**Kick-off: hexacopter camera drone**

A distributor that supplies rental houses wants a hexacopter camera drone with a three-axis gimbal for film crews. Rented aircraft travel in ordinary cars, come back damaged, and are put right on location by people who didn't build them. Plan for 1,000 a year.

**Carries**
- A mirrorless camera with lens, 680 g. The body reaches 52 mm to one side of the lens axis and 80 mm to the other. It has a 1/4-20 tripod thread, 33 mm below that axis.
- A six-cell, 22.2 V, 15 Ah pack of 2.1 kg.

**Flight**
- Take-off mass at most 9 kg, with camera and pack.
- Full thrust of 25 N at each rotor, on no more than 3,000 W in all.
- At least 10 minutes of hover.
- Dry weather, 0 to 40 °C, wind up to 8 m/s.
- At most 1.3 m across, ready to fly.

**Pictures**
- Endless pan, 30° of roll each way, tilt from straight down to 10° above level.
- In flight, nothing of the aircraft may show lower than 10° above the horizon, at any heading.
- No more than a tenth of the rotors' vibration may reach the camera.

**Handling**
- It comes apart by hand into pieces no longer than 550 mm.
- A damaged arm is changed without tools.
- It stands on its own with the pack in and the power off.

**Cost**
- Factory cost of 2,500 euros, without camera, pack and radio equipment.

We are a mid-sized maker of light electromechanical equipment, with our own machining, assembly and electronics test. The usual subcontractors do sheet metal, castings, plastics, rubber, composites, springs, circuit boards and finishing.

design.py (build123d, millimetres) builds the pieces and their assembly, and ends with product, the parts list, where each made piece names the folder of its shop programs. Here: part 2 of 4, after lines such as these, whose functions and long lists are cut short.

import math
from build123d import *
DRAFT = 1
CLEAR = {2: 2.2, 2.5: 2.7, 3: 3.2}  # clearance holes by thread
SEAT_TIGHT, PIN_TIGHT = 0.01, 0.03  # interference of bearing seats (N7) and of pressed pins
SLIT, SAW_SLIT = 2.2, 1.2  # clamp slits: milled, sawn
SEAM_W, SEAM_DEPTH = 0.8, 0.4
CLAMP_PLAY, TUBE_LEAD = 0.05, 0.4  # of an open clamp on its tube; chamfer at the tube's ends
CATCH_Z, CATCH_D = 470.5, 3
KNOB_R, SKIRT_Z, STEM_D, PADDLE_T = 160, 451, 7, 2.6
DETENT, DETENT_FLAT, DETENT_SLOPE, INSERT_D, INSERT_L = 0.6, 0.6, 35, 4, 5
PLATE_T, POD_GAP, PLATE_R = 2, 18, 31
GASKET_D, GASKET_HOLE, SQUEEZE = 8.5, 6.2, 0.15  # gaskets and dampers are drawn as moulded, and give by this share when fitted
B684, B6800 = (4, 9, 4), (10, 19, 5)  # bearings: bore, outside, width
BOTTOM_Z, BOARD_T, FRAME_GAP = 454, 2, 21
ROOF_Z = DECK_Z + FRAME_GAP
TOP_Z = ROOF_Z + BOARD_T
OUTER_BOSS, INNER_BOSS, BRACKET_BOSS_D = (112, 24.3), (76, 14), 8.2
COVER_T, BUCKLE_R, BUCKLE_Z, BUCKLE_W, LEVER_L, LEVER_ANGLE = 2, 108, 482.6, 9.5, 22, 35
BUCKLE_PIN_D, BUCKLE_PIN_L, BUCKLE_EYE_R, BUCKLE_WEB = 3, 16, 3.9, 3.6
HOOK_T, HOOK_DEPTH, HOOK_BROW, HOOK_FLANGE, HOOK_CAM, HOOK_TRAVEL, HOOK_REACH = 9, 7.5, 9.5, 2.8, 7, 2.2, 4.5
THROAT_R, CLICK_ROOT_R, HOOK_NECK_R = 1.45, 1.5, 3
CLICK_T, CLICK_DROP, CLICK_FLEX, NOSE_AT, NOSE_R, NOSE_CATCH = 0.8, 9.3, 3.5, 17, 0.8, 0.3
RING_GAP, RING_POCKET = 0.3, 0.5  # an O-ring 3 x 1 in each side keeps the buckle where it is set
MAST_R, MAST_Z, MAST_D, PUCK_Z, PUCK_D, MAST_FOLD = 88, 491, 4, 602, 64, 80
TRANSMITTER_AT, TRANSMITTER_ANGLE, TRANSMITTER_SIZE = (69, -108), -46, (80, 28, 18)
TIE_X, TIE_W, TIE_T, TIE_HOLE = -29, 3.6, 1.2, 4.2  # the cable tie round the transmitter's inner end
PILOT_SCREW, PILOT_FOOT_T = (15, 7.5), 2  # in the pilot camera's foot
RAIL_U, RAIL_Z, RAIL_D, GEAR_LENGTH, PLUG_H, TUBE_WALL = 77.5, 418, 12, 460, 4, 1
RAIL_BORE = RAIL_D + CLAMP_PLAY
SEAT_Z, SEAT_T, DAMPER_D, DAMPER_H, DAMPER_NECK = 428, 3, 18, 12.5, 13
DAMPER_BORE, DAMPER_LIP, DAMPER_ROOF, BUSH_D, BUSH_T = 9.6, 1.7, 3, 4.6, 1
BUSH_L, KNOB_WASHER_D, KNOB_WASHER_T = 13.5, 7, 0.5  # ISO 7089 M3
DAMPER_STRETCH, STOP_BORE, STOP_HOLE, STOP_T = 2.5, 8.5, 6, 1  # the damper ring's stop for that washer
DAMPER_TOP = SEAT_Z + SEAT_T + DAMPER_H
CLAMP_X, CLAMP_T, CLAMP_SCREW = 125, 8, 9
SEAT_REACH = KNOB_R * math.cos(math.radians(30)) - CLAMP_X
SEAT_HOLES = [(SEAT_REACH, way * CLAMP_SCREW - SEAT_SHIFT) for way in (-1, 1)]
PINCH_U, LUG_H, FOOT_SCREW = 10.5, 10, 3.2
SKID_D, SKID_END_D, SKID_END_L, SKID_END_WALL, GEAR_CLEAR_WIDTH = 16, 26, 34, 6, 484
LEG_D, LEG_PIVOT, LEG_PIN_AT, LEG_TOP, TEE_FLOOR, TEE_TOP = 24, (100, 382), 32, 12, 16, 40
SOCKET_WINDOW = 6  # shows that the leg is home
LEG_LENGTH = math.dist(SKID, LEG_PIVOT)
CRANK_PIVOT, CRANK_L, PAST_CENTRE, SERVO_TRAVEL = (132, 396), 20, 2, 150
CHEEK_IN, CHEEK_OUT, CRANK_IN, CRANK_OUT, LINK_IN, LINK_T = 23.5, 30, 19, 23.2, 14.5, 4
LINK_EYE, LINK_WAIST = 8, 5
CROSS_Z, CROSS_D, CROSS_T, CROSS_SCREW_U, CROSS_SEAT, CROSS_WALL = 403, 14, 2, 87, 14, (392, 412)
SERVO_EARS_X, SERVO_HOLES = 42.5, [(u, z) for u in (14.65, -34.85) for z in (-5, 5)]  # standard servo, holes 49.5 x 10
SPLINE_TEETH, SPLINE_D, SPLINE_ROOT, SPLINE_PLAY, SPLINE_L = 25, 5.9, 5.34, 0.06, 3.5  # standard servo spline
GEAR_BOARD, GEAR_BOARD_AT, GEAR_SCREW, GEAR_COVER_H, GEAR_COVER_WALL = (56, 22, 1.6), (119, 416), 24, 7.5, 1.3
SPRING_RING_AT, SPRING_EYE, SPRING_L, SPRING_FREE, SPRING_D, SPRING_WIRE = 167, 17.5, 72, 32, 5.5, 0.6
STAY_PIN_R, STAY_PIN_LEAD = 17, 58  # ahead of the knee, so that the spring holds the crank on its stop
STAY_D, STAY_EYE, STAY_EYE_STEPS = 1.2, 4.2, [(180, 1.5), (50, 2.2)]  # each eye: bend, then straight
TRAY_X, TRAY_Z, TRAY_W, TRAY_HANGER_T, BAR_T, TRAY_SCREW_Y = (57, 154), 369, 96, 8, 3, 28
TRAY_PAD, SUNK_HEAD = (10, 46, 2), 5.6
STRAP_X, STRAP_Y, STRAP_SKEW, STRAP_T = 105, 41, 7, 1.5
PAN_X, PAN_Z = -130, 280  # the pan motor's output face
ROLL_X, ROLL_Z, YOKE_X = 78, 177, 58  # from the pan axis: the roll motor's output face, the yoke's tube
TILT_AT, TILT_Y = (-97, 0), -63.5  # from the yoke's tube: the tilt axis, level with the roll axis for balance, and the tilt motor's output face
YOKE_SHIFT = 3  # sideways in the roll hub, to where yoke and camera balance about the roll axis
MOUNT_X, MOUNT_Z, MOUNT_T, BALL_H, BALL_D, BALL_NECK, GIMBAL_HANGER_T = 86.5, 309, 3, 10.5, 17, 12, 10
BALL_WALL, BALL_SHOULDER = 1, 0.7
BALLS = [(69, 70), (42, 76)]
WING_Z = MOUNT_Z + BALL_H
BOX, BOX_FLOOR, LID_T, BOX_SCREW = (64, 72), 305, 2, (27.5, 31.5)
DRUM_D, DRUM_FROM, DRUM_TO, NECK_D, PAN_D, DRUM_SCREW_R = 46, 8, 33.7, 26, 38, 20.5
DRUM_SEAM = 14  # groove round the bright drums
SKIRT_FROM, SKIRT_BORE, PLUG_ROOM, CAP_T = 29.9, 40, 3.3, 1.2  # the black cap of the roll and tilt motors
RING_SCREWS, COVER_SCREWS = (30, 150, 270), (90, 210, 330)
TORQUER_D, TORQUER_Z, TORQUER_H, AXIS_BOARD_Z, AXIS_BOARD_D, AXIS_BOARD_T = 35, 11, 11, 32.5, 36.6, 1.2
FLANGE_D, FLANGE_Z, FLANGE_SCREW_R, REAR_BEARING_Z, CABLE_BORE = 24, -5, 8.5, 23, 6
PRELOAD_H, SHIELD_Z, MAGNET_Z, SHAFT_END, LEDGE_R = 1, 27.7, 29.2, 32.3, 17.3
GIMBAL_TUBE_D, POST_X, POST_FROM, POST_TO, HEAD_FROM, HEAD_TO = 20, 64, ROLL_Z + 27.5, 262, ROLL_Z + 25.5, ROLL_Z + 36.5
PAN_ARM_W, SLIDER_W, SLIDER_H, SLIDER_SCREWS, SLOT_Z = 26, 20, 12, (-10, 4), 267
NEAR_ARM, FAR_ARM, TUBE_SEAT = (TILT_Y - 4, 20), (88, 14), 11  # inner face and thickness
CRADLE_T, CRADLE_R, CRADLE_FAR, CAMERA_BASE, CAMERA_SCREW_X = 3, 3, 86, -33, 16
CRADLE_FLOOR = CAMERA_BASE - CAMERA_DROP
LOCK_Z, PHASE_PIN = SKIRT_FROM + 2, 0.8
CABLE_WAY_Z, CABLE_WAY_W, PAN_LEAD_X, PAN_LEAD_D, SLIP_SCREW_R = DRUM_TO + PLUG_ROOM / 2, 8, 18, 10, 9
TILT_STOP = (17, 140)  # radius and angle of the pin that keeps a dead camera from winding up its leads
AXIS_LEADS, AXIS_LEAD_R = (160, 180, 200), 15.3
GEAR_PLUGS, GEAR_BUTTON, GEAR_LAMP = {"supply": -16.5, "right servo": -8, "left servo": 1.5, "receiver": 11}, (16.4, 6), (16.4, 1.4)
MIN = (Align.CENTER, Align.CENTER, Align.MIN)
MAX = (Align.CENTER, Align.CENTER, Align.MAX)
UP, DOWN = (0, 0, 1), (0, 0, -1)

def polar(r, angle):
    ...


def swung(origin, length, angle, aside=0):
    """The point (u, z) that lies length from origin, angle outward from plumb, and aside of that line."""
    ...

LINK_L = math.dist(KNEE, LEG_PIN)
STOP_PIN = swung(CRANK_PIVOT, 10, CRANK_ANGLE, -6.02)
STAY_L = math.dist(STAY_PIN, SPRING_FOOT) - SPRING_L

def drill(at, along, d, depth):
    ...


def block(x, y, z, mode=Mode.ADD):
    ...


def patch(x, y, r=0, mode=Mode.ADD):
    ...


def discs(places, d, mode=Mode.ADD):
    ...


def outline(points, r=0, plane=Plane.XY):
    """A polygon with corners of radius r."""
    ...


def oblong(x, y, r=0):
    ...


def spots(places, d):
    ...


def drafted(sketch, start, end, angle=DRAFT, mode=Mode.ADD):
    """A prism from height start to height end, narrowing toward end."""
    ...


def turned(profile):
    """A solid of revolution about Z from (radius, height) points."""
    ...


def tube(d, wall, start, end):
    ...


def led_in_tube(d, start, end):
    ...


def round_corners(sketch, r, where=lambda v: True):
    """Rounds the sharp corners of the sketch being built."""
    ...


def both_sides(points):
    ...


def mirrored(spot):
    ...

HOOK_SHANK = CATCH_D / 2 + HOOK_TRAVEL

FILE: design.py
def make_buckle(drilled=True):
    """Lever and hook about the pivot; x points outward and y up. The hook's cam, too flat for the load to open, draws the catch pin up; a tongue clicks in behind the pin, and keeps the buckle shut when thrust unloads the cam.
    The hook is an I-section with a round throat: 25 N pressed down on a motor pulls on it with 400 N."""
    drop, shank = BUCKLE_Z - CATCH_Z, HOOK_SHANK
    throw = drop * math.tan(math.radians(HOOK_CAM))
    bed = math.hypot(drop, throw) + CATCH_D / 2 + 0.01
    nose, tip = polar(drop - CATCH_D / 2 + NOSE_CATCH - NOSE_R, -90 - NOSE_AT), -HOOK_REACH
    back, foot = shank + HOOK_T, -bed - HOOK_DEPTH
    with BuildSketch() as mouth:
        with Locations((-throw, 0)):
            Circle(bed)
        patch((-bed, shank), (foot, 0), mode=Mode.INTERSECT)
    with BuildSketch() as profile:
        Polygon((tip, 0), (tip, -bed - 1.5), (shank - 2, foot), (back, foot), (back, -1), polar(HOOK_BROW, LEVER_ANGLE), (0, 0), align=None)
        fillet(profile.vertices().filter_by(lambda v: v.X > 0 and v.Y < 0), 6)
        add(mouth.sketch, mode=Mode.SUBTRACT)
        Circle(BUCKLE_EYE_R)
        with Locations((0, -CLICK_DROP)):
            SlotCenterPoint(((nose[0] + shank) / 2, 0), (shank, 0), CLICK_T)
        for (low, high), r in (((foot, -CLICK_DROP), THROAT_R), ((-CLICK_DROP, -BUCKLE_EYE_R), CLICK_ROOT_R), ((-BUCKLE_EYE_R, 0), HOOK_NECK_R)):
            fillet(profile.vertices().filter_by(lambda v: abs(v.X - shank) < 1e-4 and low < v.Y < high), r)
        discs([nose], 2 * NOSE_R)
        with Locations(polar(LEVER_L / 2, LEVER_ANGLE)):
            SlotCenterToCenter(LEVER_L - 2, 2.8, rotation=LEVER_ANGLE)
    near, far = shank + HOOK_FLANGE, back - HOOK_FLANGE + 0.6
    pocket = outline([(near - 2.4, 0.4), (near, -4.4), (near, -bed - 0.6), (shank - 1.5, -bed - 3.6), (shank - 1, foot + 2.2), (far - 2.5, foot + 2.2), (far, foot + 4.7), (far, -1.8), (near + 0.2, 3.4)], 0.8)
    with BuildPart() as core:
        extrude(pocket, amount=(BUCKLE_W - BUCKLE_WEB) / 2)
        draft(core.faces().filter_by(lambda f: abs(f.normal_at().Z) < 0.01), Plane.XY, -2)
    with BuildPart() as buckle:
        extrude(profile.sketch, amount=BUCKLE_W / 2)
        draft(buckle.faces().filter_by(lambda f: abs(f.normal_at().Z) < 0.01), Plane.XY, DRAFT)
        add(core.part.moved(Pos(0, 0, BUCKLE_WEB / 2)), mode=Mode.SUBTRACT)
        drill((0, 0, BUCKLE_W / 2), DOWN, BUCKLE_PIN_D + 2.2, RING_POCKET)
        drafted(spots([(0, 0)], BUCKLE_PIN_D - 0.3), BUCKLE_W / 2, 0, mode=Mode.SUBTRACT)
        mirror(about=Plane.XY)
        if drilled:
            drill((0, 0, -BUCKLE_W / 2), UP, BUCKLE_PIN_D - PIN_TIGHT, BUCKLE_W)
    return buckle.part


def make_mast_seat():
    """Clevis about the mast's pivot; a wall at +x stops the mast upright."""
    floor, back = TOP_Z + COVER_T - MAST_Z, INNER_BOSS[0] - MAST_R
    with BuildPart() as seat:
        extrude(outline(both_sides([(back - 4, 18), (back + 4, 18), (7, 7.5)]), 2, Plane.XY.offset(floor)), amount=3)
        block((-5, 6.5), (-7, 5), (floor, 4.5))
        extrude(oblong((-10, 4.02), (-2.52, 2.52), 1.1).moved(Pos(0, 0, -4.5)), amount=10, mode=Mode.SUBTRACT)
        extrude(oblong((1.6, 4.02), (-3.7, 3.7), 1.1).moved(Pos(0, 0, -4.5)), amount=10, mode=Mode.SUBTRACT)  # clears the tongue's corners
        for x, y in mirrored((back, INNER_BOSS[1])):
            drill((x, y, floor), UP, CLEAR[2.5], 3)
        drill((0, 5, 0), (0, -1, 0), CLEAR[3], 5)
        drill((0, -7, 0), (0, 1, 0), 3, 7)
    return seat.part


def make_mast_socket(milled=True):
    with BuildPart() as socket:
        add(turned([(0, -4.2), (4, -4.2), (4, 22), (3, 26), (MAST_D / 2 + 0.025, 26), (MAST_D / 2 + 0.025, 12), (0, 12)]))
        if milled:
            for way in (1, -1):
                block((-5, 5), (way * 2.5, way * 5), (-5, 8), Mode.SUBTRACT)
            with BuildSketch(Plane.XZ):
                patch((-5, 5), (-5, 0))
                Circle(3.99, mode=Mode.SUBTRACT)
            extrude(amount=5, both=True, mode=Mode.SUBTRACT)
            drill((0, -3, 0), (0, 1, 0), CLEAR[3], 6)
    return socket.part


def make_mast_rod():
    return turned([(0, 12), (MAST_D / 2, 12), (MAST_D / 2, PUCK_Z - MAST_Z - 3), (0, PUCK_Z - MAST_Z - 3)])


def make_mast_cap():
    return turned([(0, 0), (15, 0), (15, -1.5), (3, -1.5), (3, -11.5), (MAST_D / 2 + 0.025, -11.5), (MAST_D / 2 + 0.025, -3), (0, -3)])


def make_gps_half(upper):
    r, seam = PUCK_D / 2, 6
    with BuildPart() as half:
        with BuildSketch(Plane.XZ):
            with BuildLine():
                end = (14, 13.5) if upper else (17, 0)
                Polyline((r, seam), (0, seam), (0, end[1]), end)
                ThreePointArc(end, (r - 6, 10.8) if upper else (r - 5, 2.2), (r, seam))
            make_face()
        revolve(axis=Axis.Z)
    return half.part


def make_gps_grommet():
    """Strain relief of the puck's cable, along +z from its rim."""
    return turned([(0, 0), (3, 0), (2.3, 7), (0, 7)])


def make_module(length, width, height, ports=0):
    """A boxed electronic unit with a recess for its plugs in the end at +x."""
    with BuildPart() as module:
        Box(length, width, height, align=MIN)
        fillet(module.edges().filter_by(Axis.Z), 2)
        if ports:
            block((length / 2 - 3, length / 2), (-ports / 2, ports / 2), (2, min(height - 2, 10)), Mode.SUBTRACT)
    return module.part


def seam(x, y, z):
    """The groove where two shells meet: round a box of y by z, square to X."""
    with BuildSketch(Plane.YZ.offset(x)) as groove:
        patch((y[0] - 1, y[1] + 1), (z[0] - 1, z[1] + 1))
        patch((y[0] + SEAM_DEPTH, y[1] - SEAM_DEPTH), (z[0] + SEAM_DEPTH, z[1] - SEAM_DEPTH), 1, Mode.SUBTRACT)
    extrude(groove.sketch, amount=SEAM_W / 2, both=True, mode=Mode.SUBTRACT)


def make_transmitter():
    """A drawn sleeve between two end caps."""
    length, width, height = TRANSMITTER_SIZE
    with BuildPart() as transmitter:
        Box(length, width, height, align=MIN)
        fillet(transmitter.edges().filter_by(Axis.Z) + transmitter.edges().group_by(Axis.Z)[-1], 1.5)
        for way in (1, -1):
            seam(way * (length / 2 - 3), (-width / 2, width / 2), (0, height))
    return transmitter.part


def make_pilot_camera():
    """Looks along -x; its foot lies on z = 0."""
    with BuildPart() as camera:
        with BuildSketch(Plane.XZ) as side:
            Polygon((-17, -6), (0, -6), (0, 34), (-17, 31), align=None)
            fillet(side.vertices().group_by(Axis.X)[0].sort_by(Axis.Y)[-1], 9)
        extrude(amount=17, both=True)
        chamfer(camera.edges().filter_by(lambda e: abs(e.center().Y) > 16 and e.center().X < -1 and e.center().Z > 0), 2)
        seam(-4, (-17, 17), (-6, 33.2))
        block((0, 24), (-11, 11), (0, PILOT_FOOT_T))
        for x, y in mirrored(PILOT_SCREW):
            drill((x, y, 0), UP, CLEAR[2.5], PILOT_FOOT_T)
        block((0, 3), (-15, 15), (2, 33))
        block((3, 7), (-12, 8), (14, 29))
        block((3, 8), (-14, -4), (5, 11))
        drill((-17, 0, 14), (1, 0, 0), 12, 2)
    return camera.part


def make_cable_tie():
    """Drawn tight round the transmitter and the bottom board, whose top is z = 0; its head lies underneath."""
    half, high = TRANSMITTER_SIZE[1] / 2, TRANSMITTER_SIZE[2]
    with BuildPart() as tie:
        with BuildSketch(Plane.YZ):
            patch((-half - TIE_T, half + TIE_T), (-BOARD_T - TIE_T, high + TIE_T), TIE_T)
            patch((-half, half), (-BOARD_T, high), mode=Mode.SUBTRACT)
        extrude(amount=TIE_W / 2, both=True)
        block((-3.2, 3.2), (-3, 3), (-BOARD_T - 4.5, -BOARD_T))
    return tie.part


def make_aerial():
    """SMA plug and coax along +z, with three wire lobes."""
    with BuildPart() as aerial:
        add(turned([(0, 0), (3, 0), (3, 5), (4.3, 5), (4.3, 12), (1.3, 12), (1.3, 42), (2.2, 42), (2.2, 47), (0, 47)]))
        for a in (0, 120, 240):
            with BuildLine(Plane(Pos(0, 0, 44.5) * Rot(0, 0, a) * Rot(60, 0, 0))) as lobe:
                FilletPolyline((1, 0), (16, 0), polar(18, 35), polar(16, 72), polar(1.6, 72), radius=3)
            path = lobe.wire()
            with BuildSketch(Plane(path @ 0, z_dir=path % 0)):
                Circle(0.45)
            sweep(path=path)
    return aerial.part


# ---------------------------------------------------------------- dampers, rails and tray

def make_knob():
    """Lies along +x from the stem's foot. The paddle's keel rides up onto the arm, and the damper draws it into the groove there."""
    stem, half = ROOF_Z - 0.05 - DETENT - DAMPER_TOP, PADDLE_T / 2
    keel = (half - DETENT_FLAT / 2) * math.tan(math.radians(DETENT_SLOPE))
    with BuildPart() as knob:
        with BuildSketch() as paddle:
            Polygon(*both_sides([(stem, 8), (stem + 13, 7.2)]), align=None)
            fillet(paddle.vertices().group_by(Axis.X)[-1], 3)
        extrude(amount=half, both=True)
        extrude(outline(both_sides([(stem, DETENT_FLAT / 2), (stem + keel, half), (stem + 14, half)]), plane=Plane.XZ), amount=9, both=True, mode=Mode.INTERSECT)
        with Locations(Plane.YZ):
            Cylinder(STEM_D / 2, stem + 1, align=MIN)
        with BuildSketch() as hollow:
            with Locations(((stem + 7.5) / 2, 0)):
                SlotOverall(stem - 10.5, 3)
        for way in (1, -1):
            drafted(hollow.sketch, way * (STEM_D / 2 + 0.1), way * 1.2, 3, Mode.SUBTRACT)
        drill((0, 0, 0), (1, 0, 0), INSERT_D, INSERT_L + 2)
    return knob.part


def make_knob_sleeve():
    """Carries the arm on the damper; it is wide enough to bridge the arm's keyhole."""
    h, bore = SKIRT_Z - DAMPER_TOP, STEM_D / 2 + 0.1
    return turned([(bore, 0), (5.5, 0), (6, 0.5), (6, h - 0.2), (5.8, h), (bore, h)])


def make_damper():
    """Hollow ball on a neck, of 50 Shore A; z = 0 is the top of its seat."""
    neck, r, bore, roof, foot = DAMPER_NECK / 2, DAMPER_D / 2, DAMPER_BORE / 2, DAMPER_H - DAMPER_ROOF, -SEAT_T - DAMPER_LIP
    with BuildPart() as damper:
        with BuildSketch(Plane.XZ):
            with BuildLine():
                Polyline((5.5, DAMPER_H), (BUSH_D / 2, DAMPER_H), (BUSH_D / 2, roof), (bore, roof), (bore, foot), (7.8, foot), (7.8, -SEAT_T), (neck, -SEAT_T), (neck, 0), (7.6, 0), (7.6, 1.5), (6.8, 2))
                ThreePointArc((6.8, 2), (r, 7), (5.5, DAMPER_H))
            make_face()
        revolve(axis=Axis.Z)
    return damper.part


def make_damper_bush():
    """Passes through the damper's roof and down into its ring, so that the knob's screw clamps metal; its tip is z = 0."""
    flange, r, stem, bore = -DAMPER_ROOF * (1 - SQUEEZE), DAMPER_BORE / 2 - 0.3, BUSH_D / 2, CLEAR[3] / 2
    return turned([(bore, 0), (stem, 0), (stem, flange), (r, flange), (r, flange - BUSH_T), (stem, flange - BUSH_T), (stem, -BUSH_L), (bore, -BUSH_L)])


def make_damper_ring():
    """Keeps the damper's neck from folding, and catches the knob's washer before the rubber can pull out; its flange can't pass the seat. z = 0 is the damper's foot."""
    r, top, bore, hole = DAMPER_BORE / 2 + 0.15, DAMPER_LIP + SEAT_T + 0.3, STOP_BORE / 2, STOP_HOLE / 2
    stop = DAMPER_LIP + SEAT_T + DAMPER_H - BUSH_L + DAMPER_STRETCH
    return turned([(bore, -0.8), (7, -0.8), (7, 0), (r, 0), (r, top), (r + 0.35, top), (r + 0.35, top + 0.3), (r - 0.3, stop + STOP_T), (hole, stop + STOP_T), (hole, stop), (bore, stop)])


def make_damper_seat():
    with BuildPart() as seat:
        with BuildSketch() as plate:
            Circle(10)
            Polygon((2, -9), (SEAT_REACH - 4, SEAT_HOLES[0][1] - 3.5), (SEAT_REACH + 3.5, SEAT_HOLES[0][1] - 3.5), (SEAT_REACH + 3.5, 9.7), (1, 9.7), align=None)
            round_corners(plate, 2, lambda v: v.X > 9)
            Circle(DAMPER_NECK / 2, mode=Mode.SUBTRACT)
            discs(SEAT_HOLES, CLEAR[2.5], Mode.SUBTRACT)
        extrude(amount=SEAT_T / 2, both=True)
    return seat.part


def make_damper_clamp():
    """Round the rail, x outward and y up; the upright limits the damper's stroke."""
    top, side = SEAT_Z - RAIL_Z, CLAMP_SCREW + 3.5
    with BuildPart() as clamp:
        with BuildSketch() as profile:
            Polygon((-side, -6), (-5, -8.5), (side, -8.5), (side + 5, -3), (side + 5, 30), (side, 30), (side, top + SEAT_T + 1), (side + 2, top + SEAT_T + 1), (side + 2, top), (-side, top), align=None)
            patch((side - 1, side + 2.1), (top, top + SEAT_T + 1), 1.2, Mode.SUBTRACT)
            Circle(RAIL_BORE / 2, mode=Mode.SUBTRACT)
            patch((-side - 1, 0), (-SLIT / 2, SLIT / 2), mode=Mode.SUBTRACT)
            discs([(side + 2.5, 17)], 2, Mode.SUBTRACT)
        extrude(amount=CLAMP_T / 2, both=True)
        for y, depth in ((21, 5), (0, 3.5)):  # in the outer face
            drill((side + 5, y, 0), (-1, 0, 0), 2, depth)
        drill((-CLAMP_SCREW, top, 0), (0, -1, 0), CLEAR[2.5], top)
        drill((-CLAMP_SCREW, 0, 0), (0, -1, 0), 2.5, 9)
        drill((CLAMP_SCREW, top, 0), (0, -1, 0), 2.5, 7.5)
    return clamp.part


def make_hanger(t, drop):
    """Pinch collar round the rail with a leg, x outward and y up."""
    with BuildPart() as hanger:
        with BuildSketch() as profile:
            Circle(RAIL_D / 2 + 2.5)
            patch((-PINCH_U - 3.5, 0), (-LUG_H / 2, LUG_H / 2))
            patch((-6, 6), (-drop, 0))
            round_corners(profile, 1.1, lambda v: v.Y > -drop + 1)
            Circle(RAIL_BORE / 2, mode=Mode.SUBTRACT)
            patch((-PINCH_U - 5, 0), (-SLIT / 2, SLIT / 2), mode=Mode.SUBTRACT)
            slot = min(drop - 21, 28)  # a longer one would let the gimbal's hangers sway
            with Locations((0, -11 - slot / 2)):
                SlotOverall(slot, 6.5, rotation=90, mode=Mode.SUBTRACT)
        extrude(amount=t / 2, both=True)
        drill((-PINCH_U, LUG_H / 2, 0), (0, -1, 0), CLEAR[2.5], LUG_H / 2)
        drill((-PINCH_U, 0, 0), (0, -1, 0), 2.5, LUG_H / 2)
        for way in (1, -1):
            drill((way * FOOT_SCREW, -drop, 0), (0, 1, 0), 2.5, 7.5)
    return hanger.part


def make_tray_hanger():
    return make_hanger(TRAY_HANGER_T, RAIL_Z - TRAY_Z)


def make_gimbal_hanger():
    return make_hanger(GIMBAL_HANGER_T, RAIL_Z - MOUNT_Z)


def make_rail():
    return led_in_tube(RAIL_D, PLUG_H - GEAR_LENGTH / 2, GEAR_LENGTH / 2 - PLUG_H)


def make_rail_plug():
    r = RAIL_D / 2
    with BuildPart() as plug:
        add(turned([(2.5, -8), (r - 1.4, -8), (r - 0.95, -7), (r - 0.95, 0), (r, 0), (r, PLUG_H), (0, PLUG_H), (0, 1), (2.5, 1)]))
        fillet(plug.edges().group_by(Axis.Z)[-1], 3)
    return plug.part


def make_tray_bar():
    with BuildPart() as bar:
        with BuildSketch():
            RectangleRounded(9, 2 * RAIL_U + 15, 3)
            discs([(0, way * RAIL_U + d) for way in (1, -1) for d in (FOOT_SCREW, -FOOT_SCREW)], CLEAR[2.5], Mode.SUBTRACT)
            discs(mirrored((0, TRAY_SCREW_Y)), 2.5, Mode.SUBTRACT)
        extrude(amount=BAR_T)
    return bar.part


def make_battery_tray(sunk=True):
    front, back, half = TRAY_X[0] - 14, TRAY_X[1] + 8, TRAY_W / 2
    with BuildPart() as tray:
        with BuildSketch():
            add(outline(both_sides([(front, half - 10), (front + 22, half), (back - 26, half), (back, half - 10)]), 5))
            for way in (1, -1):
                patch((STRAP_X - 22, STRAP_X + 22), (way * (STRAP_Y - 2.6), way * (STRAP_Y + 2.6)), 2, Mode.SUBTRACT)
                for x in ((front + 22, STRAP_X - 3), (STRAP_X + 3, back - 22)):
                    patch(x, (way * 4, way * 32), 5, Mode.SUBTRACT)
                patch((back - 17, back - 13), (way * 4, way * 22), 1.8, Mode.SUBTRACT)
            discs([p for x in TRAY_X for p in mirrored((x, TRAY_SCREW_Y))], CLEAR[2.5], Mode.SUBTRACT)
        extrude(amount=PLATE_T)
        if sunk:
            with Locations(*[(x, y, PLATE_T) for at in TRAY_X for x, y in mirrored((at, TRAY_SCREW_Y))]):
                Cone(CLEAR[2.5] / 2, SUNK_HEAD / 2, (SUNK_HEAD - CLEAR[2.5]) / 2, align=MAX, mode=Mode.SUBTRACT)
    return tray.part


def make_tray_pad():
    with BuildPart() as pad:
        Box(*TRAY_PAD, align=MIN)
    return pad.part


def make_strap():
    with BuildPart() as strap:
        with BuildSketch(Plane.YZ):
            with BuildLine():
                FilletPolyline((-STRAP_Y, -92), (-STRAP_Y, 18), (-20, STRAP_T / 2), (16, STRAP_T / 2), (STRAP_Y, 48), (STRAP_Y, -70), (STRAP_Y + 12, -94), radius=6)
            trace(line_width=STRAP_T)
        extrude(amount=12.5, both=True)
        with BuildSketch(Plane.XZ.offset(STRAP_Y)):
            patch((-15, 15), (-98, -91), 2)
            patch((-12, 12), (-96, -94), mode=Mode.SUBTRACT)
        extrude(amount=1.5, both=True)
    return strap.part

# ---------------------------------------------------------------- retracts

def make_retract_housing(side=1):
    """Two cheeks that clamp the rail, joined by an inner wall for the cross tube and an outer one for the damper."""
    wall_u, lug_u, mouth = KNOB_R - SEAT_REACH, RAIL_U - PINCH_U - 3.5, CROSS_SCREW_U - CROSS_SEAT / 2
    with BuildPart() as housing:
        with BuildSketch(Plane.YZ) as cheek:
            Polygon((RAIL_U - 6, SEAT_Z), (RAIL_U - 6, RAIL_Z + LUG_H / 2), (lug_u, RAIL_Z + LUG_H / 2), (lug_u, RAIL_Z - LUG_H / 2), (RAIL_U - 6, RAIL_Z - LUG_H / 2), (mouth - 1, CROSS_WALL[0]), (93, 375),
                    (106, 375), (120, 385.5), (151, 385.5), (151, SEAT_Z), align=None)
            round_corners(cheek, 1.6, lambda v: v.X < 150 or v.Y < RAIL_Z)
            discs([(RAIL_U, RAIL_Z)], RAIL_BORE, Mode.SUBTRACT)
            patch((lug_u - 1, RAIL_U), (RAIL_Z - SLIT / 2, RAIL_Z + SLIT / 2), mode=Mode.SUBTRACT)
            add(outline([(102, 422), (102, 394), (116, 394), (124, 405), (137, 408), (137, 422)], 3.2), mode=Mode.SUBTRACT)
        extrude(amount=CHEEK_OUT, both=True)
        between = (-CHEEK_IN, CHEEK_IN)
        for u in ((50, mouth), (mouth + CROSS_SEAT, wall_u - 3.5)):
            extrude(oblong(between, u, 4.2).moved(Pos(0, 0, 370)), amount=60, mode=Mode.SUBTRACT)
        block(between, (60, 160), (370, CROSS_WALL[0]), Mode.SUBTRACT)
        block(between, (60, 120), (CROSS_WALL[1], 430), Mode.SUBTRACT)
        block(between, (120, 160), (370, SEAT_Z - 9), Mode.SUBTRACT)
        drill((0, mouth, CROSS_Z), (0, 1, 0), CROSS_D + 0.05, CROSS_SEAT)
        drill((0, CROSS_SCREW_U, CROSS_Z), UP, CLEAR[2.5], CROSS_WALL[1] - CROSS_Z)
        drill((0, CROSS_SCREW_U, CROSS_Z), DOWN, 2.5, CROSS_Z - CROSS_WALL[0])
        for _, x in SEAT_HOLES:
            drill((x, wall_u, SEAT_Z), DOWN, 2.5, 9)
        for way in (1, -1):
            pinch = (way * (CHEEK_IN + CHEEK_OUT) / 2, RAIL_U - PINCH_U)
            drill((*pinch, RAIL_Z + LUG_H / 2), DOWN, CLEAR[2.5], LUG_H / 2)
            drill((*pinch, RAIL_Z), DOWN, 2.5, LUG_H / 2)
        front = [(LEG_PIVOT, 4 - PIN_TIGHT), (CRANK_PIVOT, 6), (STOP_PIN, 3 - PIN_TIGHT)] + [((GEAR_BOARD_AT[0] + way * GEAR_SCREW, GEAR_BOARD_AT[1]), 2.5) for way in (1, -1) if side < 0]
        back = [(LEG_PIVOT, 4 - PIN_TIGHT), (CRANK_PIVOT, 9)] + [((CRANK_PIVOT[0] + u, CRANK_PIVOT[1] + z), 2.5) for u, z in SERVO_HOLES]
        for way, holes in ((-1, front), (1, back)):
            for spot, d in holes:
                drill((way * CHEEK_OUT, *spot), (-way, 0, 0), d, CHEEK_OUT - CHEEK_IN + 2 * (d == 2.5))
        if side < 0:
            mirror(about=Plane.XZ, mode=Mode.REPLACE)
    return housing.part


def make_retract_housing_left():
    return make_retract_housing(-1)


def make_retract_housing_right():
    return make_retract_housing(1)


def make_crank(side=1):
    """Fork about the servo's axis, with the knee at -z, and ahead of it the stay's pin and the cross bar."""
    bar, pin = ((10, 14), (-4.5, 1.5)), swung((0, 0), STAY_PIN_R, STAY_PIN_LEAD)
    with BuildPart() as crank:
        with BuildSketch(Plane.YZ) as arm:
            with Locations((0, -CRANK_L / 2)):
                SlotCenterToCenter(CRANK_L, 9, rotation=90)
            Circle(5.8)
            discs([pin], 8)
            Polygon((0, -CRANK_L), pin, (bar[0][1], bar[1][1]), (0, bar[1][1]), align=None)
            patch(*bar)
            round_corners(arm, 1.6, lambda v: math.dist((v.X, v.Y), (bar[0][1], bar[1][1])) > 1)
        extrude(amount=CRANK_OUT, both=True)
        block((-CRANK_IN, CRANK_IN), (-7, bar[0][0]), (-30, 7), Mode.SUBTRACT)
        block((-CRANK_IN, CRANK_IN), (0, 20), (-30, bar[1][0]), Mode.SUBTRACT)
        block((-CRANK_IN, CRANK_IN), (bar[0][1], 20), (-30, 7), Mode.SUBTRACT)
        block((CRANK_IN, CRANK_OUT), (-2.5, 2.5), (-2.5, 2.5), Mode.SUBTRACT)
        drill((-CRANK_OUT, 0, 0), (1, 0, 0), 3, CRANK_OUT - CRANK_IN)
        for spot in ((0, -CRANK_L), pin):
            drill((-CRANK_OUT, *spot), (1, 0, 0), 3 - PIN_TIGHT, 2 * CRANK_OUT)
        if side < 0:
            mirror(about=Plane.XZ, mode=Mode.REPLACE)
    return crank.part


def make_crank_left():
    return make_crank(-1)


def make_crank_right():
    return make_crank(1)


def spline_outline(play=0):
    return [polar(((SPLINE_ROOT if k % 2 else SPLINE_D) + play) / 2, 180 * k / SPLINE_TEETH) for k in range(2 * SPLINE_TEETH)]


SOCKET_FLOOR = SERVO_EARS_X - 12.9


def make_drive_sleeve(squared=True, splined=True):
    """Square in the crank, journal in the rear cheek, socket for the servo's spline; z is the distance from the leg's plane."""
    end, floor, bore = SOCKET_FLOOR + SPLINE_L, SOCKET_FLOOR, (SPLINE_ROOT + SPLINE_PLAY) / 2
    with BuildPart() as sleeve:
        add(turned([(1.6, CRANK_IN + 0.1), (3.2, CRANK_IN + 0.1), (3.2, CRANK_OUT), (4.47, CRANK_OUT), (4.47, end - 0.3), (4.17, end), (bore, end), (bore, floor), (1.6, floor)]))
        if splined:
            extrude(outline(spline_outline(SPLINE_PLAY + 0.01), plane=Plane.XY.offset(floor)), amount=SPLINE_L, mode=Mode.SUBTRACT)
        if squared:
            with BuildSketch(Plane.XY.offset(CRANK_IN)):
                Rectangle(8, 8)
                Rectangle(4.92, 4.92, mode=Mode.SUBTRACT)
            extrude(amount=CRANK_OUT - CRANK_IN, mode=Mode.SUBTRACT)
    return sleeve.part


def make_crank_bush():
    end = CHEEK_OUT - CRANK_OUT + 0.15
    return turned([(1.6, 0), (2.67, 0), (2.97, 0.3), (2.97, end), (4, end), (4, end + 1), (1.6, end + 1)])


def make_stay_sleeve():
    """Keeps the stay in the middle of its pin."""
    return tube(5, 0.9, STAY_D / 2 + 0.6, CRANK_IN - 0.1)


def make_link():
    """The waist passes the head of the horn screw when the leg is up."""
    with BuildPart() as link:
        with BuildSketch() as profile:
            patch((0, LINK_L), (-LINK_WAIST / 2, LINK_WAIST / 2))
            discs([(0, 0), (LINK_L, 0)], LINK_EYE)
            round_corners(profile, 3)
            discs([(0, 0), (LINK_L, 0)], 3.05, Mode.SUBTRACT)
        extrude(amount=LINK_T / 2, both=True)
    return link.part


def make_leg_socket():
    """Hangs from its pivot along -z."""
    r = LEG_D / 2 + 2
    with BuildPart() as socket:
        with BuildSketch(Plane.YZ):
            Polygon((-r, -22), (r, -22), (r, -10), polar(6, 34), polar(6, 146), (-r, -10), align=None)
        extrude(amount=r, both=True)
        with Locations(Plane.YZ):
            Cylinder(6, 2 * CHEEK_IN - 0.4)
        with Locations((0, 0, -22)):
            Cylinder(r - 0.1, LEG_PIN_AT - 15, align=MAX)
        drill((0, 0, -LEG_TOP), DOWN, LEG_D + 0.05, 30)
        drill((-CHEEK_IN, 0, 0), (1, 0, 0), 4.05, 2 * CHEEK_IN)
        drill((-r, 0, -LEG_PIN_AT), (1, 0, 0), 3 - PIN_TIGHT, 2 * r)
        for way in (1, -1):
            drill((0, way * r, -LEG_PIN_AT), (0, -way, 0), SOCKET_WINDOW, r - 10)
    return socket.part


def make_leg(drilled=True):
    with BuildPart() as leg:
        add(led_in_tube(LEG_D, TEE_FLOOR - LEG_LENGTH, -LEG_TOP))
        if drilled:
            drill((-LEG_D, 0, -LEG_PIN_AT), (1, 0, 0), 3, 2 * LEG_D)
    return leg.part


def make_spring_ring():
    """Pinch collar with the spring's eye at +y."""
    r = LEG_D / 2
    with BuildPart() as ring:
        with BuildSketch() as profile:
            Circle(r + 1.8)
            patch((-1.2, 1.2), (0, SPRING_EYE + 2.5))
            patch((-5, 5), (-r - 8.5, 0))
            round_corners(profile, 1.1)
            Circle(r + CLAMP_PLAY / 2, mode=Mode.SUBTRACT)
            patch((-SLIT / 2, SLIT / 2), (-r - 10, 0), mode=Mode.SUBTRACT)
        extrude(amount=3, both=True)
        drill((-2, SPRING_EYE, 0), (1, 0, 0), 2, 4)
        drill((5, -r - 5, 0), (-1, 0, 0), CLEAR[2.5], 5)
        drill((0, -r - 5, 0), (-1, 0, 0), 2.5, 5)
    return ring.part


def make_leg_spring():
    return tube(SPRING_D, SPRING_WIRE, 0, SPRING_L)


def stay_path():
    """An open eye round its pin, a straight run along -z, and an open eye for the spring."""
    r, sag = (STAY_EYE + STAY_D) / 2, STAY_EYE / 2 - 1.51
    with BuildLine() as path:
        run = Line((r, -sag), (r, -STAY_L + r))
        for end, hand in ((0, 1), (1, -1)):
            spot, heading = run @ end, run % end * -hand
            for bend, feed in STAY_EYE_STEPS:
                arc = JernArc(spot, heading, r, hand * bend)
                heading = arc % 1
                spot = Line(arc @ 1, arc @ 1 + heading * feed) @ 1
    return Plane.YZ * path.wire()


def make_stay():
    with BuildPart() as stay:
        path = stay_path()
        with BuildSketch(Plane(path @ 0, z_dir=path % 0)):
            Circle(STAY_D / 2)
        sweep(path=path)
    return stay.part


def make_tee(slit=True):
    """Strap round the skid, which lies along x, and a split sleeve for the leg."""
    r, half = LEG_D / 2 + 1.6, SKID_D / 2 + 2.5
    with BuildPart() as tee:
        with BuildSketch(Plane.YZ):
            Circle(half)
            patch((-half, half), (0, TEE_FLOOR - 2))
        extrude(amount=12, both=True)
        with Locations((0, 0, TEE_FLOOR - 2)):
            Cylinder(r, TEE_TOP - TEE_FLOOR + 2, align=MIN)
        block((-r - 6, 0), (-4, 4), (TEE_TOP - 7, TEE_TOP))
        drill((0, 0, TEE_TOP), DOWN, LEG_D + CLAMP_PLAY, TEE_TOP - TEE_FLOOR)
        drill((-13, 0, 0), (1, 0, 0), SKID_D + CLAMP_PLAY, 26)
        for spot, d, reach in (((0, 11), 3, half), ((-r - 3, TEE_TOP - 3.5), 2.5, 4)):
            drill((spot[0], -reach, spot[1]), (0, 1, 0), CLEAR[d], reach)
            drill((spot[0], 0, spot[1]), (0, 1, 0), d, reach)
        if slit:
            block((-25, 25), (-SAW_SLIT / 2, SAW_SLIT / 2), (0, TEE_TOP), Mode.SUBTRACT)
    return tee.part


def make_skid():
    return led_in_tube(SKID_D, SKID_END_WALL - GEAR_LENGTH / 2, GEAR_LENGTH / 2 - SKID_END_WALL)


def make_skid_end():
    """Grooved barrel; z = 0 is the floor of its bore and the skid leaves toward -z."""
    r, bore, mouth = SKID_END_D / 2, SKID_D / 2 - 0.1, SKID_END_WALL - SKID_END_L
    return turned([(0, 0), (bore, 0), (bore, mouth + 1), (bore + 0.6, mouth), (r - 3, mouth), (r - 1.4, mouth + 3), (r - 0.7, mouth + 8), (r - 2.4, mouth + 8.4), (r - 2.4, mouth + 10.2), (r - 0.3, mouth + 10.6),
                   (r, mouth + 14), (r, mouth + 20), (r - 0.3, mouth + 23.4), (r - 2.4, mouth + 23.8), (r - 2.4, mouth + 25.6), (r - 0.7, mouth + 26), (r - 1.6, mouth + 31), (r - 4.5, SKID_END_WALL), (0, SKID_END_WALL)])


def make_cross_tube():
    with BuildPart() as cross:
        add(tube(CROSS_D, CROSS_T, -CROSS_SCREW_U - CROSS_SEAT / 2, CROSS_SCREW_U + CROSS_SEAT / 2))
        for way in (1, -1):
            drill((-CROSS_D, 0, way * CROSS_SCREW_U), (1, 0, 0), CLEAR[2.5], 2 * CROSS_D)
    return cross.part


def make_servo_case():
    """Output along +z; the ears' upper face is z = 0."""
    with BuildPart() as case:
        extrude(oblong((-30.3, 10.1), (-10, 10), 1).moved(Pos(0, 0, -29.2)), amount=36.7)
        with BuildSketch():
            patch((-37.4, 17.2), (-10, 10), 1.6)
            discs(SERVO_HOLES, 2.8, Mode.SUBTRACT)
        extrude(amount=-2.5)
        Cylinder(6.5, 9.1, align=MIN)
        drill((0, 0, 9.1), DOWN, 6.3, 6)
    return case.part


def make_servo_output():
    with BuildPart() as output:
        add(turned([(0, 3.2), (2.95, 3.2), (2.95, 9.2), (0, 9.2)]))
        extrude(outline(spline_outline(), plane=Plane.XY.offset(9.2)), amount=3.7)
        drill((0, 0, 12.9), DOWN, 3, 7)
    return output.part


def make_servo_block():
    with BuildPart() as spacer:
        Box(8, 20, SERVO_EARS_X - CHEEK_OUT, align=MIN)
        for y in (-5, 5):
            drill((0, y, 0), UP, CLEAR[2.5], SERVO_EARS_X - CHEEK_OUT)
    return spacer.part


def make_gear_board():
    with BuildPart() as board:
        with BuildSketch():
            RectangleRounded(*GEAR_BOARD[:2], 2)
            discs([(way * GEAR_SCREW, 0) for way in (1, -1)], CLEAR[2.5], Mode.SUBTRACT)
        extrude(amount=GEAR_BOARD[2])
    return board.part


def make_gear_cover():
    """Lies on the board's rim, open at -y for the plugs, with holes for the set button and the lamp."""
    x, y, high, wall = GEAR_BOARD[0] / 2, GEAR_BOARD[1] / 2, GEAR_COVER_H, GEAR_COVER_WALL
    with BuildPart() as cover:
        drafted(oblong((-x, x), (-y, y), 2), 0, high)
        drafted(oblong((wall - x, x - wall), (wall - y, y - wall), 0.8), 0, high - wall, mode=Mode.SUBTRACT)
        drafted(oblong((-20, 20), (-y - 2, -y + 3)), 0, high - wall, mode=Mode.SUBTRACT)
        drafted(spots([(way * GEAR_SCREW, 0) for way in (1, -1)], 6), high - wall, 0)
        drafted(spots([(way * GEAR_SCREW, 0) for way in (1, -1)], CLEAR[2.5] + 0.2), 0, high, 0.7, Mode.SUBTRACT)
        drill((*GEAR_BUTTON, high), DOWN, 3, wall)
        drill((*GEAR_LAMP, high), DOWN, 2, wall)
    return cover.part


# ---------------------------------------------------------------- gimbal

def make_mount_plate():
    with BuildPart() as plate:
        with BuildSketch() as sketch:
            add(outline([(MOUNT_X + 5, RAIL_U + 8), (BALLS[1][0] - 10, BALLS[1][1] + 10), (BALLS[1][0] - 10, BALLS[1][1] - 9), (BALLS[0][0] + 5, BALLS[0][1] - 11), (MOUNT_X + 5, RAIL_U - 8)], 5))
            discs(BALLS, BALL_NECK, Mode.SUBTRACT)
            discs([(MOUNT_X, RAIL_U + way * FOOT_SCREW) for way in (1, -1)], CLEAR[2.5], Mode.SUBTRACT)
        extrude(amount=MOUNT_T / 2, both=True)
    return plate.part


def make_gimbal_ball():
    """Thin-walled ball of 40 Shore A and 3.5 N/mm: eight of them carry gimbal and camera at about 19 Hz, a fifth of the rotors' speed in hover."""
    neck, half, end = BALL_NECK / 2, BALL_H / 2, BALL_H / 2 + MOUNT_T + 1.2
    bore, shoulder, lip = neck - BALL_WALL, neck + BALL_SHOULDER, neck + 1.2
    with BuildPart() as ball:
        with BuildSketch(Plane.XZ):
            with BuildLine():
                for way in (1, -1):
                    Polyline(*[(r, way * z) for r, z in ((shoulder, half), (neck, half), (neck, half + MOUNT_T), (lip, half + MOUNT_T), (lip, end), (bore, end), (bore, half))])
                for rim, belly in ((shoulder, BALL_D / 2), (bore, BALL_D / 2 - BALL_WALL)):
                    ThreePointArc((rim, -half), (belly, 0), (rim, half))
            make_face()
        revolve(axis=Axis.Z)
    return ball.part


def make_wing():
    """Carries the box out to four balls, two on each side."""
    (x0, y0), (x1, y1), (sx, sy) = *BALLS, BOX_SCREW
    edge = [(sx - 4, sy + 4), (x1 - 10, y1 - 6), (x1 - 9.5, y1 + 10.5), (x0 + 9.5, y0 + 8.5), (x0 + 9.5, y0 - 9), (sx + 7, sy - 8)]
    with BuildPart() as wing:
        with BuildSketch():
            add(outline(both_sides(edge), 4))
            for way in (1, -1):
                discs([(x, way * y) for x, y in BALLS], BALL_NECK, Mode.SUBTRACT)
                add(outline([(x, way * y) for x, y in ((32, 39), (42, 39), (64, 60), (41, 66))], 2), mode=Mode.SUBTRACT)
            discs(mirrored(BOX_SCREW), CLEAR[2.5], Mode.SUBTRACT)
        extrude(amount=MOUNT_T)
    return wing.part


def make_gimbal_box():
    """Open tray round the pan motor's flange; z = 0 is its underside."""
    high, corners = WING_Z - LID_T - BOX_FLOOR, [(i * BOX_SCREW[0], j * BOX_SCREW[1]) for i in (1, -1) for j in (1, -1)]
    with BuildPart() as box:
        with BuildSketch():
            RectangleRounded(*BOX, 3)
            Circle(PAN_D / 2 + 0.05, mode=Mode.SUBTRACT)
            discs([polar(DRUM_SCREW_R + 0.5, a) for a in RING_SCREWS], CLEAR[2], Mode.SUBTRACT)
            discs(corners, 2.5, Mode.SUBTRACT)
        extrude(amount=high)
        with BuildSketch(Plane.XY.offset(2)) as room:
            Rectangle(BOX[0] - 3, BOX[1] - 3)
            with Locations(*[(x * 1.1, y * 1.1) for x, y in corners]):
                Rectangle(12, 12.5, mode=Mode.SUBTRACT)
            fillet(room.vertices(), 2.6)
        extrude(amount=high, mode=Mode.SUBTRACT)
        for x in (8, 19):  # vents
            drill((x, -BOX[1] / 2, 4), (0, 1, 0), 1.5, 1.5)
    return box.part


def make_gimbal_lid():
    with BuildPart() as lid:
        with BuildSketch():
            RectangleRounded(*BOX, 3)
            discs([(i * BOX_SCREW[0], j * BOX_SCREW[1]) for i in (1, -1) for j in (1, -1)], CLEAR[2.5], Mode.SUBTRACT)
            discs([(0, 0)], 8, Mode.SUBTRACT)
            discs([(PAN_LEAD_X, 0)], PAN_LEAD_D, Mode.SUBTRACT)  # passes a plug
            discs([polar(SLIP_SCREW_R, a) for a in (60, 180, 300)], 2, Mode.SUBTRACT)
        extrude(amount=LID_T)
    return lid.part


def make_axis_housing(pan=False, drilled=True):
    """From the output face at z = 0: the seat in which the front bearing slides on its wave spring, the stator's bore, and the bore for the shield and the board."""
    seat, w, r = (B6800[1] + SEAT_TIGHT) / 2, B6800[2] + PRELOAD_H, DRUM_D / 2
    front, step = (PAN_D / 2, BOX_FLOOR + 2 - PAN_Z) if pan else (NECK_D / 2, DRUM_FROM)
    stator, board, spigot, floor = TORQUER_D / 2 + 0.02, AXIS_BOARD_D / 2 + 0.1, SKIRT_BORE / 2 - 0.02, TORQUER_Z - 1.7
    end = [(r, DRUM_TO)] if pan else [(r, SKIRT_FROM - 0.1), (spigot, SKIRT_FROM - 0.1), (spigot, DRUM_TO - 0.3), (spigot - 0.3, DRUM_TO)]
    groove = [] if pan else [(r, DRUM_SEAM), (r - SEAM_DEPTH, DRUM_SEAM), (r - SEAM_DEPTH, DRUM_SEAM + SEAM_W), (r, DRUM_SEAM + SEAM_W)]
    with BuildPart() as housing:
        add(turned([(seat + 0.3, 0), (front - 0.5, 0), (front, 0.5), (front, step), (r - 0.3, step), (r, step + 0.3), *groove, *end, (board + 0.3, DRUM_TO), (board, DRUM_TO - 0.3), (board, SHIELD_Z),
                    (stator + 0.3, SHIELD_Z), (stator, SHIELD_Z - 0.3), (stator, TORQUER_Z), (stator - 1, TORQUER_Z), (stator - 1, floor), (8, floor), (8, w), (seat, w), (seat, 0.3)]))
        if drilled:
            for a in RING_SCREWS:
                drill((*polar(DRUM_SCREW_R + 0.5 * pan, a), step), UP, 2, DRUM_TO - step if pan else 6.5)
            for a in COVER_SCREWS if pan else ():
                drill((*polar(DRUM_SCREW_R, a), DRUM_TO), DOWN, 2, DRUM_TO - step)
    return housing.part


def make_axis_shield(drilled=True):
    """Carries the rear bearing behind the motor, and the board on its rim."""
    seat, r, top, web = (B6800[1] - SEAT_TIGHT) / 2, AXIS_BOARD_D / 2 + 0.09, REAR_BEARING_Z + B6800[2], SHIELD_Z - 1.2
    with BuildPart() as shield:
        add(turned([(8.25, REAR_BEARING_Z - 0.7), (11.3, REAR_BEARING_Z - 0.7), (11.3, web), (LEDGE_R, web), (LEDGE_R, SHIELD_Z), (r - 0.2, SHIELD_Z), (r, SHIELD_Z + 0.2), (r, AXIS_BOARD_Z), (LEDGE_R, AXIS_BOARD_Z),
                    (LEDGE_R, top + 0.6), (LEDGE_R - 0.6, top), (seat + 0.3, top), (seat, top - 0.3), (seat, REAR_BEARING_Z), (8.25, REAR_BEARING_Z)]))
        if drilled:
            for a in AXIS_LEADS:
                drill((*polar(AXIS_LEAD_R, a), web), UP, 2.5, top - web)
    return shield.part


def make_pan_housing(drilled=True):
    return make_axis_housing(True, drilled)


def make_axis_shaft(drilled=True):
    r, bore, end, groove = B6800[0] / 2, CABLE_BORE / 2, SHAFT_END, REAR_BEARING_Z + B6800[2]
    with BuildPart() as shaft:
        add(turned([(bore, FLANGE_Z), (FLANGE_D / 2 - 0.3, FLANGE_Z), (FLANGE_D / 2, FLANGE_Z + 0.3), (FLANGE_D / 2, -0.7), (r + 1.2, -0.7), (r + 1.2, 0), (r, 0), (r, groove), (r - 0.2, groove), (r - 0.2, groove + 1.1),
                    (r, groove + 1.1), (r, end - 0.4), (r - 0.4, end), (bore, end)]))  # groove for DIN 471 10 x 1
        if drilled:
            for a in RING_SCREWS:
                drill((*polar(FLANGE_SCREW_R, a), FLANGE_Z), UP, 2.5, -FLANGE_Z - 0.7)
    return shaft.part


def make_axis_cover(notched=True):
    """Cap over the plugs. Its ledge holds the board on the shield, and it goes on last, over the leads; z = 0 is the housing's end."""
    r, bore, skirt, top = DRUM_D / 2, SKIRT_BORE / 2, SKIRT_FROM - DRUM_TO, PLUG_ROOM + CAP_T
    with BuildPart() as cover:
        add(turned([(0, PLUG_ROOM), (LEDGE_R, PLUG_ROOM), (LEDGE_R, 0), (bore, 0), (bore, skirt + 0.3), (bore + 0.3, skirt), (r, skirt), (r, top - 0.5), (r - 0.5, top), (15, top), (15, top - 0.3), (0, top - 0.3)]))
        if notched:  # cable way and set screws
            block((LEDGE_R - 2, r + 1), (-CABLE_WAY_W / 2, CABLE_WAY_W / 2), (skirt, PLUG_ROOM), Mode.SUBTRACT)
            for way in (1, -1):
                drill((0, way * r, LOCK_Z - DRUM_TO), (0, -way, 0), 2, r - bore + 0.5)
    return cover.part


def make_pan_cover():
    """Holds the board's rim and leaves its plugs open under the lid."""
    with BuildPart() as cover:
        with BuildSketch():
            Circle(DRUM_D / 2)
            Circle(LEDGE_R, mode=Mode.SUBTRACT)
            discs([polar(DRUM_SCREW_R, a) for a in COVER_SCREWS], CLEAR[2], Mode.SUBTRACT)
        extrude(amount=1.5)
    return cover.part


def make_lead_sleeve():
    """Pressed flat in the cap's cable way, along +z."""
    with BuildPart() as sleeve:
        with BuildSketch():
            SlotOverall(CABLE_WAY_W - 0.04, PLUG_ROOM - 0.04)
            SlotOverall(CABLE_WAY_W - 0.6, PLUG_ROOM - 0.6, mode=Mode.SUBTRACT)
        extrude(amount=6.5)
    return sleeve.part


def make_torquer_stator():
    """Stack and end turns, with a pin for each phase that reaches through the board."""
    with BuildPart() as stator:
        add(tube(TORQUER_D, 6.5, 0, TORQUER_H))
        add(tube(TORQUER_D - 2.8, 4.5, -1.5, TORQUER_H + 1.5))
        with Locations(*[(*polar(AXIS_LEAD_R, a), TORQUER_H) for a in AXIS_LEADS]):
            Cylinder(PHASE_PIN / 2 - 0.03, AXIS_BOARD_Z + AXIS_BOARD_T + 0.5 - TORQUER_Z - TORQUER_H, align=MIN)
    return stator.part


def make_axis_board(plated=True):
    with BuildPart() as board:
        with BuildSketch():
            Circle(AXIS_BOARD_D / 2)
            Circle(CABLE_BORE / 2, mode=Mode.SUBTRACT)
            if plated:
                discs([polar(AXIS_LEAD_R, a) for a in AXIS_LEADS], PHASE_PIN, Mode.SUBTRACT)
        extrude(amount=AXIS_BOARD_T)
    return board.part


def make_slip_ring_case():
    with BuildPart() as case:
        add(turned([(2.9, 0), (12, 0), (12, 2), (6.2, 2), (6.2, 14), (0, 14), (0, 8), (2.9, 8)]))
        for a in (60, 180, 300):
            drill((*polar(SLIP_SCREW_R, a), 0), UP, CLEAR[2], 2)
    return case.part


def make_slip_ring_rotor():
    """A short rubber tube drives its stub, so the capsule need not lie exactly on the pan axis."""
    return turned([(0, 7.9), (2.8, 7.9), (2.8, -0.3), (1.6, -0.3), (1.6, -4.2), (1.3, -4.5), (0, -4.5)])


def flange_holes():
    return [polar(FLANGE_SCREW_R, a) for a in RING_SCREWS]


def make_pan_slider():
    """Hangs under the pan shaft, whose flange is z = 0; the arm slides on it for balance."""
    with BuildPart() as slider:
        with BuildSketch():
            RectangleRounded(30, SLIDER_W - 0.1, 1.5)
            Circle(CABLE_BORE / 2, mode=Mode.SUBTRACT)
            discs([(-y, x) for x, y in flange_holes()], CLEAR[2.5], Mode.SUBTRACT)
        extrude(amount=-SLIDER_H)
        for x in SLIDER_SCREWS:
            for way in (1, -1):
                drill((x, way * SLIDER_W / 2, SLOT_Z - PAN_Z - FLANGE_Z), (0, -way, 0), 2.5, 5.5)
    return slider.part


PAN_ARM_POCKETS = [[(37, 272), (37, 257.5), (47.5, 268.5)], [(38.5, 256), (52, 247), (58, 247), (58, 265), (49.5, 267.8)]]  # in each side, with a diagonal rib between them


def make_pan_arm(slit=True):
    """Channel that drops to a pinch collar for the post."""
    half, top, bottom, foot = PAN_ARM_W / 2, PAN_Z + FLANGE_Z - 0.5, 256, 243
    with BuildPart() as arm:
        with BuildSketch(Plane.XY.offset(foot)) as plan:
            patch((-17, POST_X), (-half, half))
            discs([(POST_X, 0)], PAN_ARM_W)
            patch((POST_X, POST_X + 20), (-4.5, 4.5))
            round_corners(plan, 2.1, lambda v: POST_X < v.X < POST_X + 19)
        extrude(amount=top - foot)
        extrude(outline([(-25, bottom), (33, bottom), (52, foot), (95, foot), (95, POST_TO), (76, POST_TO), (36, top), (-25, top)], 4.2, Plane.XZ), amount=half, both=True, mode=Mode.INTERSECT)
        extrude(oblong((-25, 34), (-SLIDER_W / 2, SLIDER_W / 2), 4.2).moved(Pos(0, 0, bottom + 2)), amount=25, mode=Mode.SUBTRACT)
        extrude(oblong((20, 50), (-SLIDER_W / 2 + 1, SLIDER_W / 2 - 1), 4.2).moved(Pos(0, 0, bottom + 2)), amount=25, mode=Mode.SUBTRACT)
        with BuildSketch(Plane.XZ):
            for x, length in ((SLIDER_SCREWS[0] + 0.5, 9), (SLIDER_SCREWS[1] + 0.5, 13), (21, 14)):
                with Locations((x, SLOT_Z)):
                    SlotOverall(length, 2.8)
        extrude(amount=half, both=True, mode=Mode.SUBTRACT)
        for way in (1, -1):
            for pocket in PAN_ARM_POCKETS:
                extrude(outline(pocket, 2.1, Plane.XZ.offset(way * (half - 1))), amount=way * 2, mode=Mode.SUBTRACT)
        drill((POST_X, 0, top), DOWN, GIMBAL_TUBE_D, top - foot)
        for z in (foot + 4, POST_TO - 4):
            drill((POST_X + 16.5, -4.5, z), (0, 1, 0), CLEAR[2.5], 4.5)
            drill((POST_X + 16.5, 0, z), (0, 1, 0), 2.5, 4.5)
        if slit:
            block((POST_X, POST_X + 25), (-SAW_SLIT / 2, SAW_SLIT / 2), (foot, top), Mode.SUBTRACT)
    return arm.part


def make_gimbal_post():
    with BuildPart() as post:
        add(tube(GIMBAL_TUBE_D, 1.5, POST_FROM, POST_TO))
        drill((0, -12, (POST_FROM + HEAD_TO) / 2), (0, 1, 0), CLEAR[2.5], 24)
    return post.part


def ring_holes():
    return [polar(DRUM_SCREW_R, a) for a in RING_SCREWS]


def make_roll_bracket():
    """Head for the post, and behind it the plate that the roll motor is screwed to."""
    face = ROLL_X + DRUM_FROM
    with BuildPart() as bracket:
        with BuildSketch(Plane.YZ.offset(face)) as plate:
            discs([(0, ROLL_Z)], DRUM_D)
            patch((-12.5, 12.5), (ROLL_Z, HEAD_TO + 14))
            round_corners(plate, 4.2)
            discs([(0, ROLL_Z)], NECK_D + 0.05, Mode.SUBTRACT)
            discs([(y, ROLL_Z + z) for y, z in ring_holes()], CLEAR[2], Mode.SUBTRACT)
        extrude(amount=-4)
        block((POST_X - 19, face - 4), (-12.5, 12.5), (HEAD_FROM, HEAD_TO))
        drill((POST_X, 0, HEAD_TO), DOWN, GIMBAL_TUBE_D + 0.05, HEAD_TO - POST_FROM)
        drill((POST_X, 0, HEAD_TO), DOWN, 12, HEAD_TO - HEAD_FROM)
        drill((POST_X, -12.5, (POST_FROM + HEAD_TO) / 2), (0, 1, 0), CLEAR[2.5], 12.5)
        drill((POST_X, 0, (POST_FROM + HEAD_TO) / 2), (0, 1, 0), 2.5, 12.5)
    return bracket.part


def make_roll_hub(drilled=True):
    """Screwed to the roll shaft's flange at z = 0; the yoke's tube passes through along y."""
    reach = ROLL_X + FLANGE_Z - YOKE_X
    with BuildPart() as hub:
        add(turned([(CABLE_BORE / 2, 0), (12.7, 0), (13, 0.3), (13, reach + 16), (11.5, reach + 19), (11, reach + 19), (11, 3), (CABLE_BORE / 2, 3)]))
        if drilled:
            drill((0, -14, reach), (0, 1, 0), GIMBAL_TUBE_D + 0.05, 28)
            for x, y in flange_holes():
                drill((y, x, 0), UP, CLEAR[2.5], 3)
            drill((14, 0, reach), (-1, 0, 0), CLEAR[2.5], 28)
    return hub.part


YOKE_FLAT = 12  # under the screw's head
YOKE_ENDS = (NEAR_ARM[0] - TUBE_SEAT, FAR_ARM[0] + TUBE_SEAT)
YOKE_SCREWS = (NEAR_ARM[0] - TUBE_SEAT / 2, -YOKE_SHIFT, FAR_ARM[0] + TUBE_SEAT / 2)


def make_yoke_tube():
    with BuildPart() as cross:
        add(tube(GIMBAL_TUBE_D, 1.5, *YOKE_ENDS))
        for z in YOKE_SCREWS:
            drill((0, -12, z), (0, 1, 0), CLEAR[2.5], 24)
        drill((12, 0, -YOKE_SHIFT), (-1, 0, 0), CABLE_BORE, 12)  # cable ways
        drill((-12, 0, YOKE_ENDS[0] + 20), (1, 0, 0), CABLE_BORE, 12)
    return cross.part


TRUSS = [[(-46, -10.5), (-40, -10.5), (-40, 11), (-46, 11)], [(-38, -10), (-28.5, 0), (-38, 10)], [(-36, 10.5), (-27, 1.5), (-18, 10.5)], [(-35.5, -10.5), (-16, -10.5), (-16, 9.5)]]  # pockets in the outer face


def make_yoke_arm(t, end_d, way):
    """From the tube at the origin to the tilt axis; z = 0 is the inner face and way * z points outward."""
    x, z = TILT_AT
    with BuildPart() as arm:
        with BuildSketch() as profile:
            Circle(13)
            patch((-6, 6), (YOKE_FLAT, 14), mode=Mode.SUBTRACT)
            Polygon((x, z - 14), (x + 52, z - 14), (0, -13), (0, YOKE_FLAT), (-5, YOKE_FLAT), (x + 52, z + 14), (x, z + 14), align=None)
            discs([TILT_AT], end_d)
        extrude(amount=way * t)
        for points in TRUSS:
            extrude(outline(points, 1.6, Plane.XY.offset(way * (t - 3))), amount=way * 3, mode=Mode.SUBTRACT)
        extrude(outline([(x + 27, z - 11.5), (x + 52, z - 11.5), (-14, -9), (-14, 11), (x + 52, z + 11.5), (x + 27, z + 11.5)], 4.2), amount=way * (t - 4.5), mode=Mode.SUBTRACT)
        drill((0, 0, 0), (0, 0, way), GIMBAL_TUBE_D + 0.05, TUBE_SEAT)
        drill((0, YOKE_FLAT, way * TUBE_SEAT / 2), (0, -1, 0), CLEAR[2.5], YOKE_FLAT)
        drill((0, 0, way * TUBE_SEAT / 2), (0, -1, 0), 2.5, 14)
    return arm.part


def make_motor_arm():
    (x, z), roof = TILT_AT, DRUM_TO + PLUG_ROOM - 4
    with BuildPart() as arm:
        add(make_yoke_arm(NEAR_ARM[1], DRUM_D, 1))
        block((x + 15, x + 48), (z - 14, z + 14), (NEAR_ARM[1], roof + CAP_T))  # hides the motor's cables
        extrude(oblong((x + 27, x + 45), (z - 8, z + 8), 4.2), amount=roof, mode=Mode.SUBTRACT)
        extrude(oblong((x + 18, x + 40), (z - 4.5, z + 4.5), 4.2), amount=roof, mode=Mode.SUBTRACT)
        drill((*TILT_AT, DRUM_FROM - 4), UP, DRUM_D + 0.4, DRUM_TO)
        drill((*TILT_AT, 0), UP, NECK_D + 0.05, 4)
        for dx, dz in ring_holes():
            drill((x + dx, z + dz, 0), UP, CLEAR[2], 4)
        drill((x + polar(*TILT_STOP)[0], z + polar(*TILT_STOP)[1], 0), UP, 3 - PIN_TIGHT, 4)
    return arm.part


def make_idler_arm():
    with BuildPart() as arm:
        add(make_yoke_arm(FAR_ARM[1], 32, -1))
        drill((*TILT_AT, 0), DOWN, B6800[1] - SEAT_TIGHT, B6800[2])
        drill((*TILT_AT, 0), DOWN, B6800[1] - 2.2, FAR_ARM[1] - 2)
    return arm.part


def make_idler_pin():
    r, gap = B6800[0] / 2, FAR_ARM[0] - CRADLE_FAR
    return turned([(1.5, 0), (r + 1.2, 0), (r + 1.2, gap), (r, gap), (r, gap + 5.1), (r - 0.4, gap + 5.5), (1.5, gap + 5.5)])


CRADLE_X, CRADLE_EAR = (-6, 38), 13


def cradle_cheek():
    """One side of the cradle above its bend, as (x, z) from the tilt axis."""
    low = CRADLE_FLOOR + CRADLE_R
    with BuildSketch() as cheek:
        Polygon((CRADLE_X[0], low), (CRADLE_X[1], low), (CRADLE_X[1], low + 6), polar(CRADLE_EAR, 35), polar(CRADLE_EAR, 195), (CRADLE_X[0], low + 6), align=None)
        Circle(CRADLE_EAR + 0.1)
    return cheek.sketch
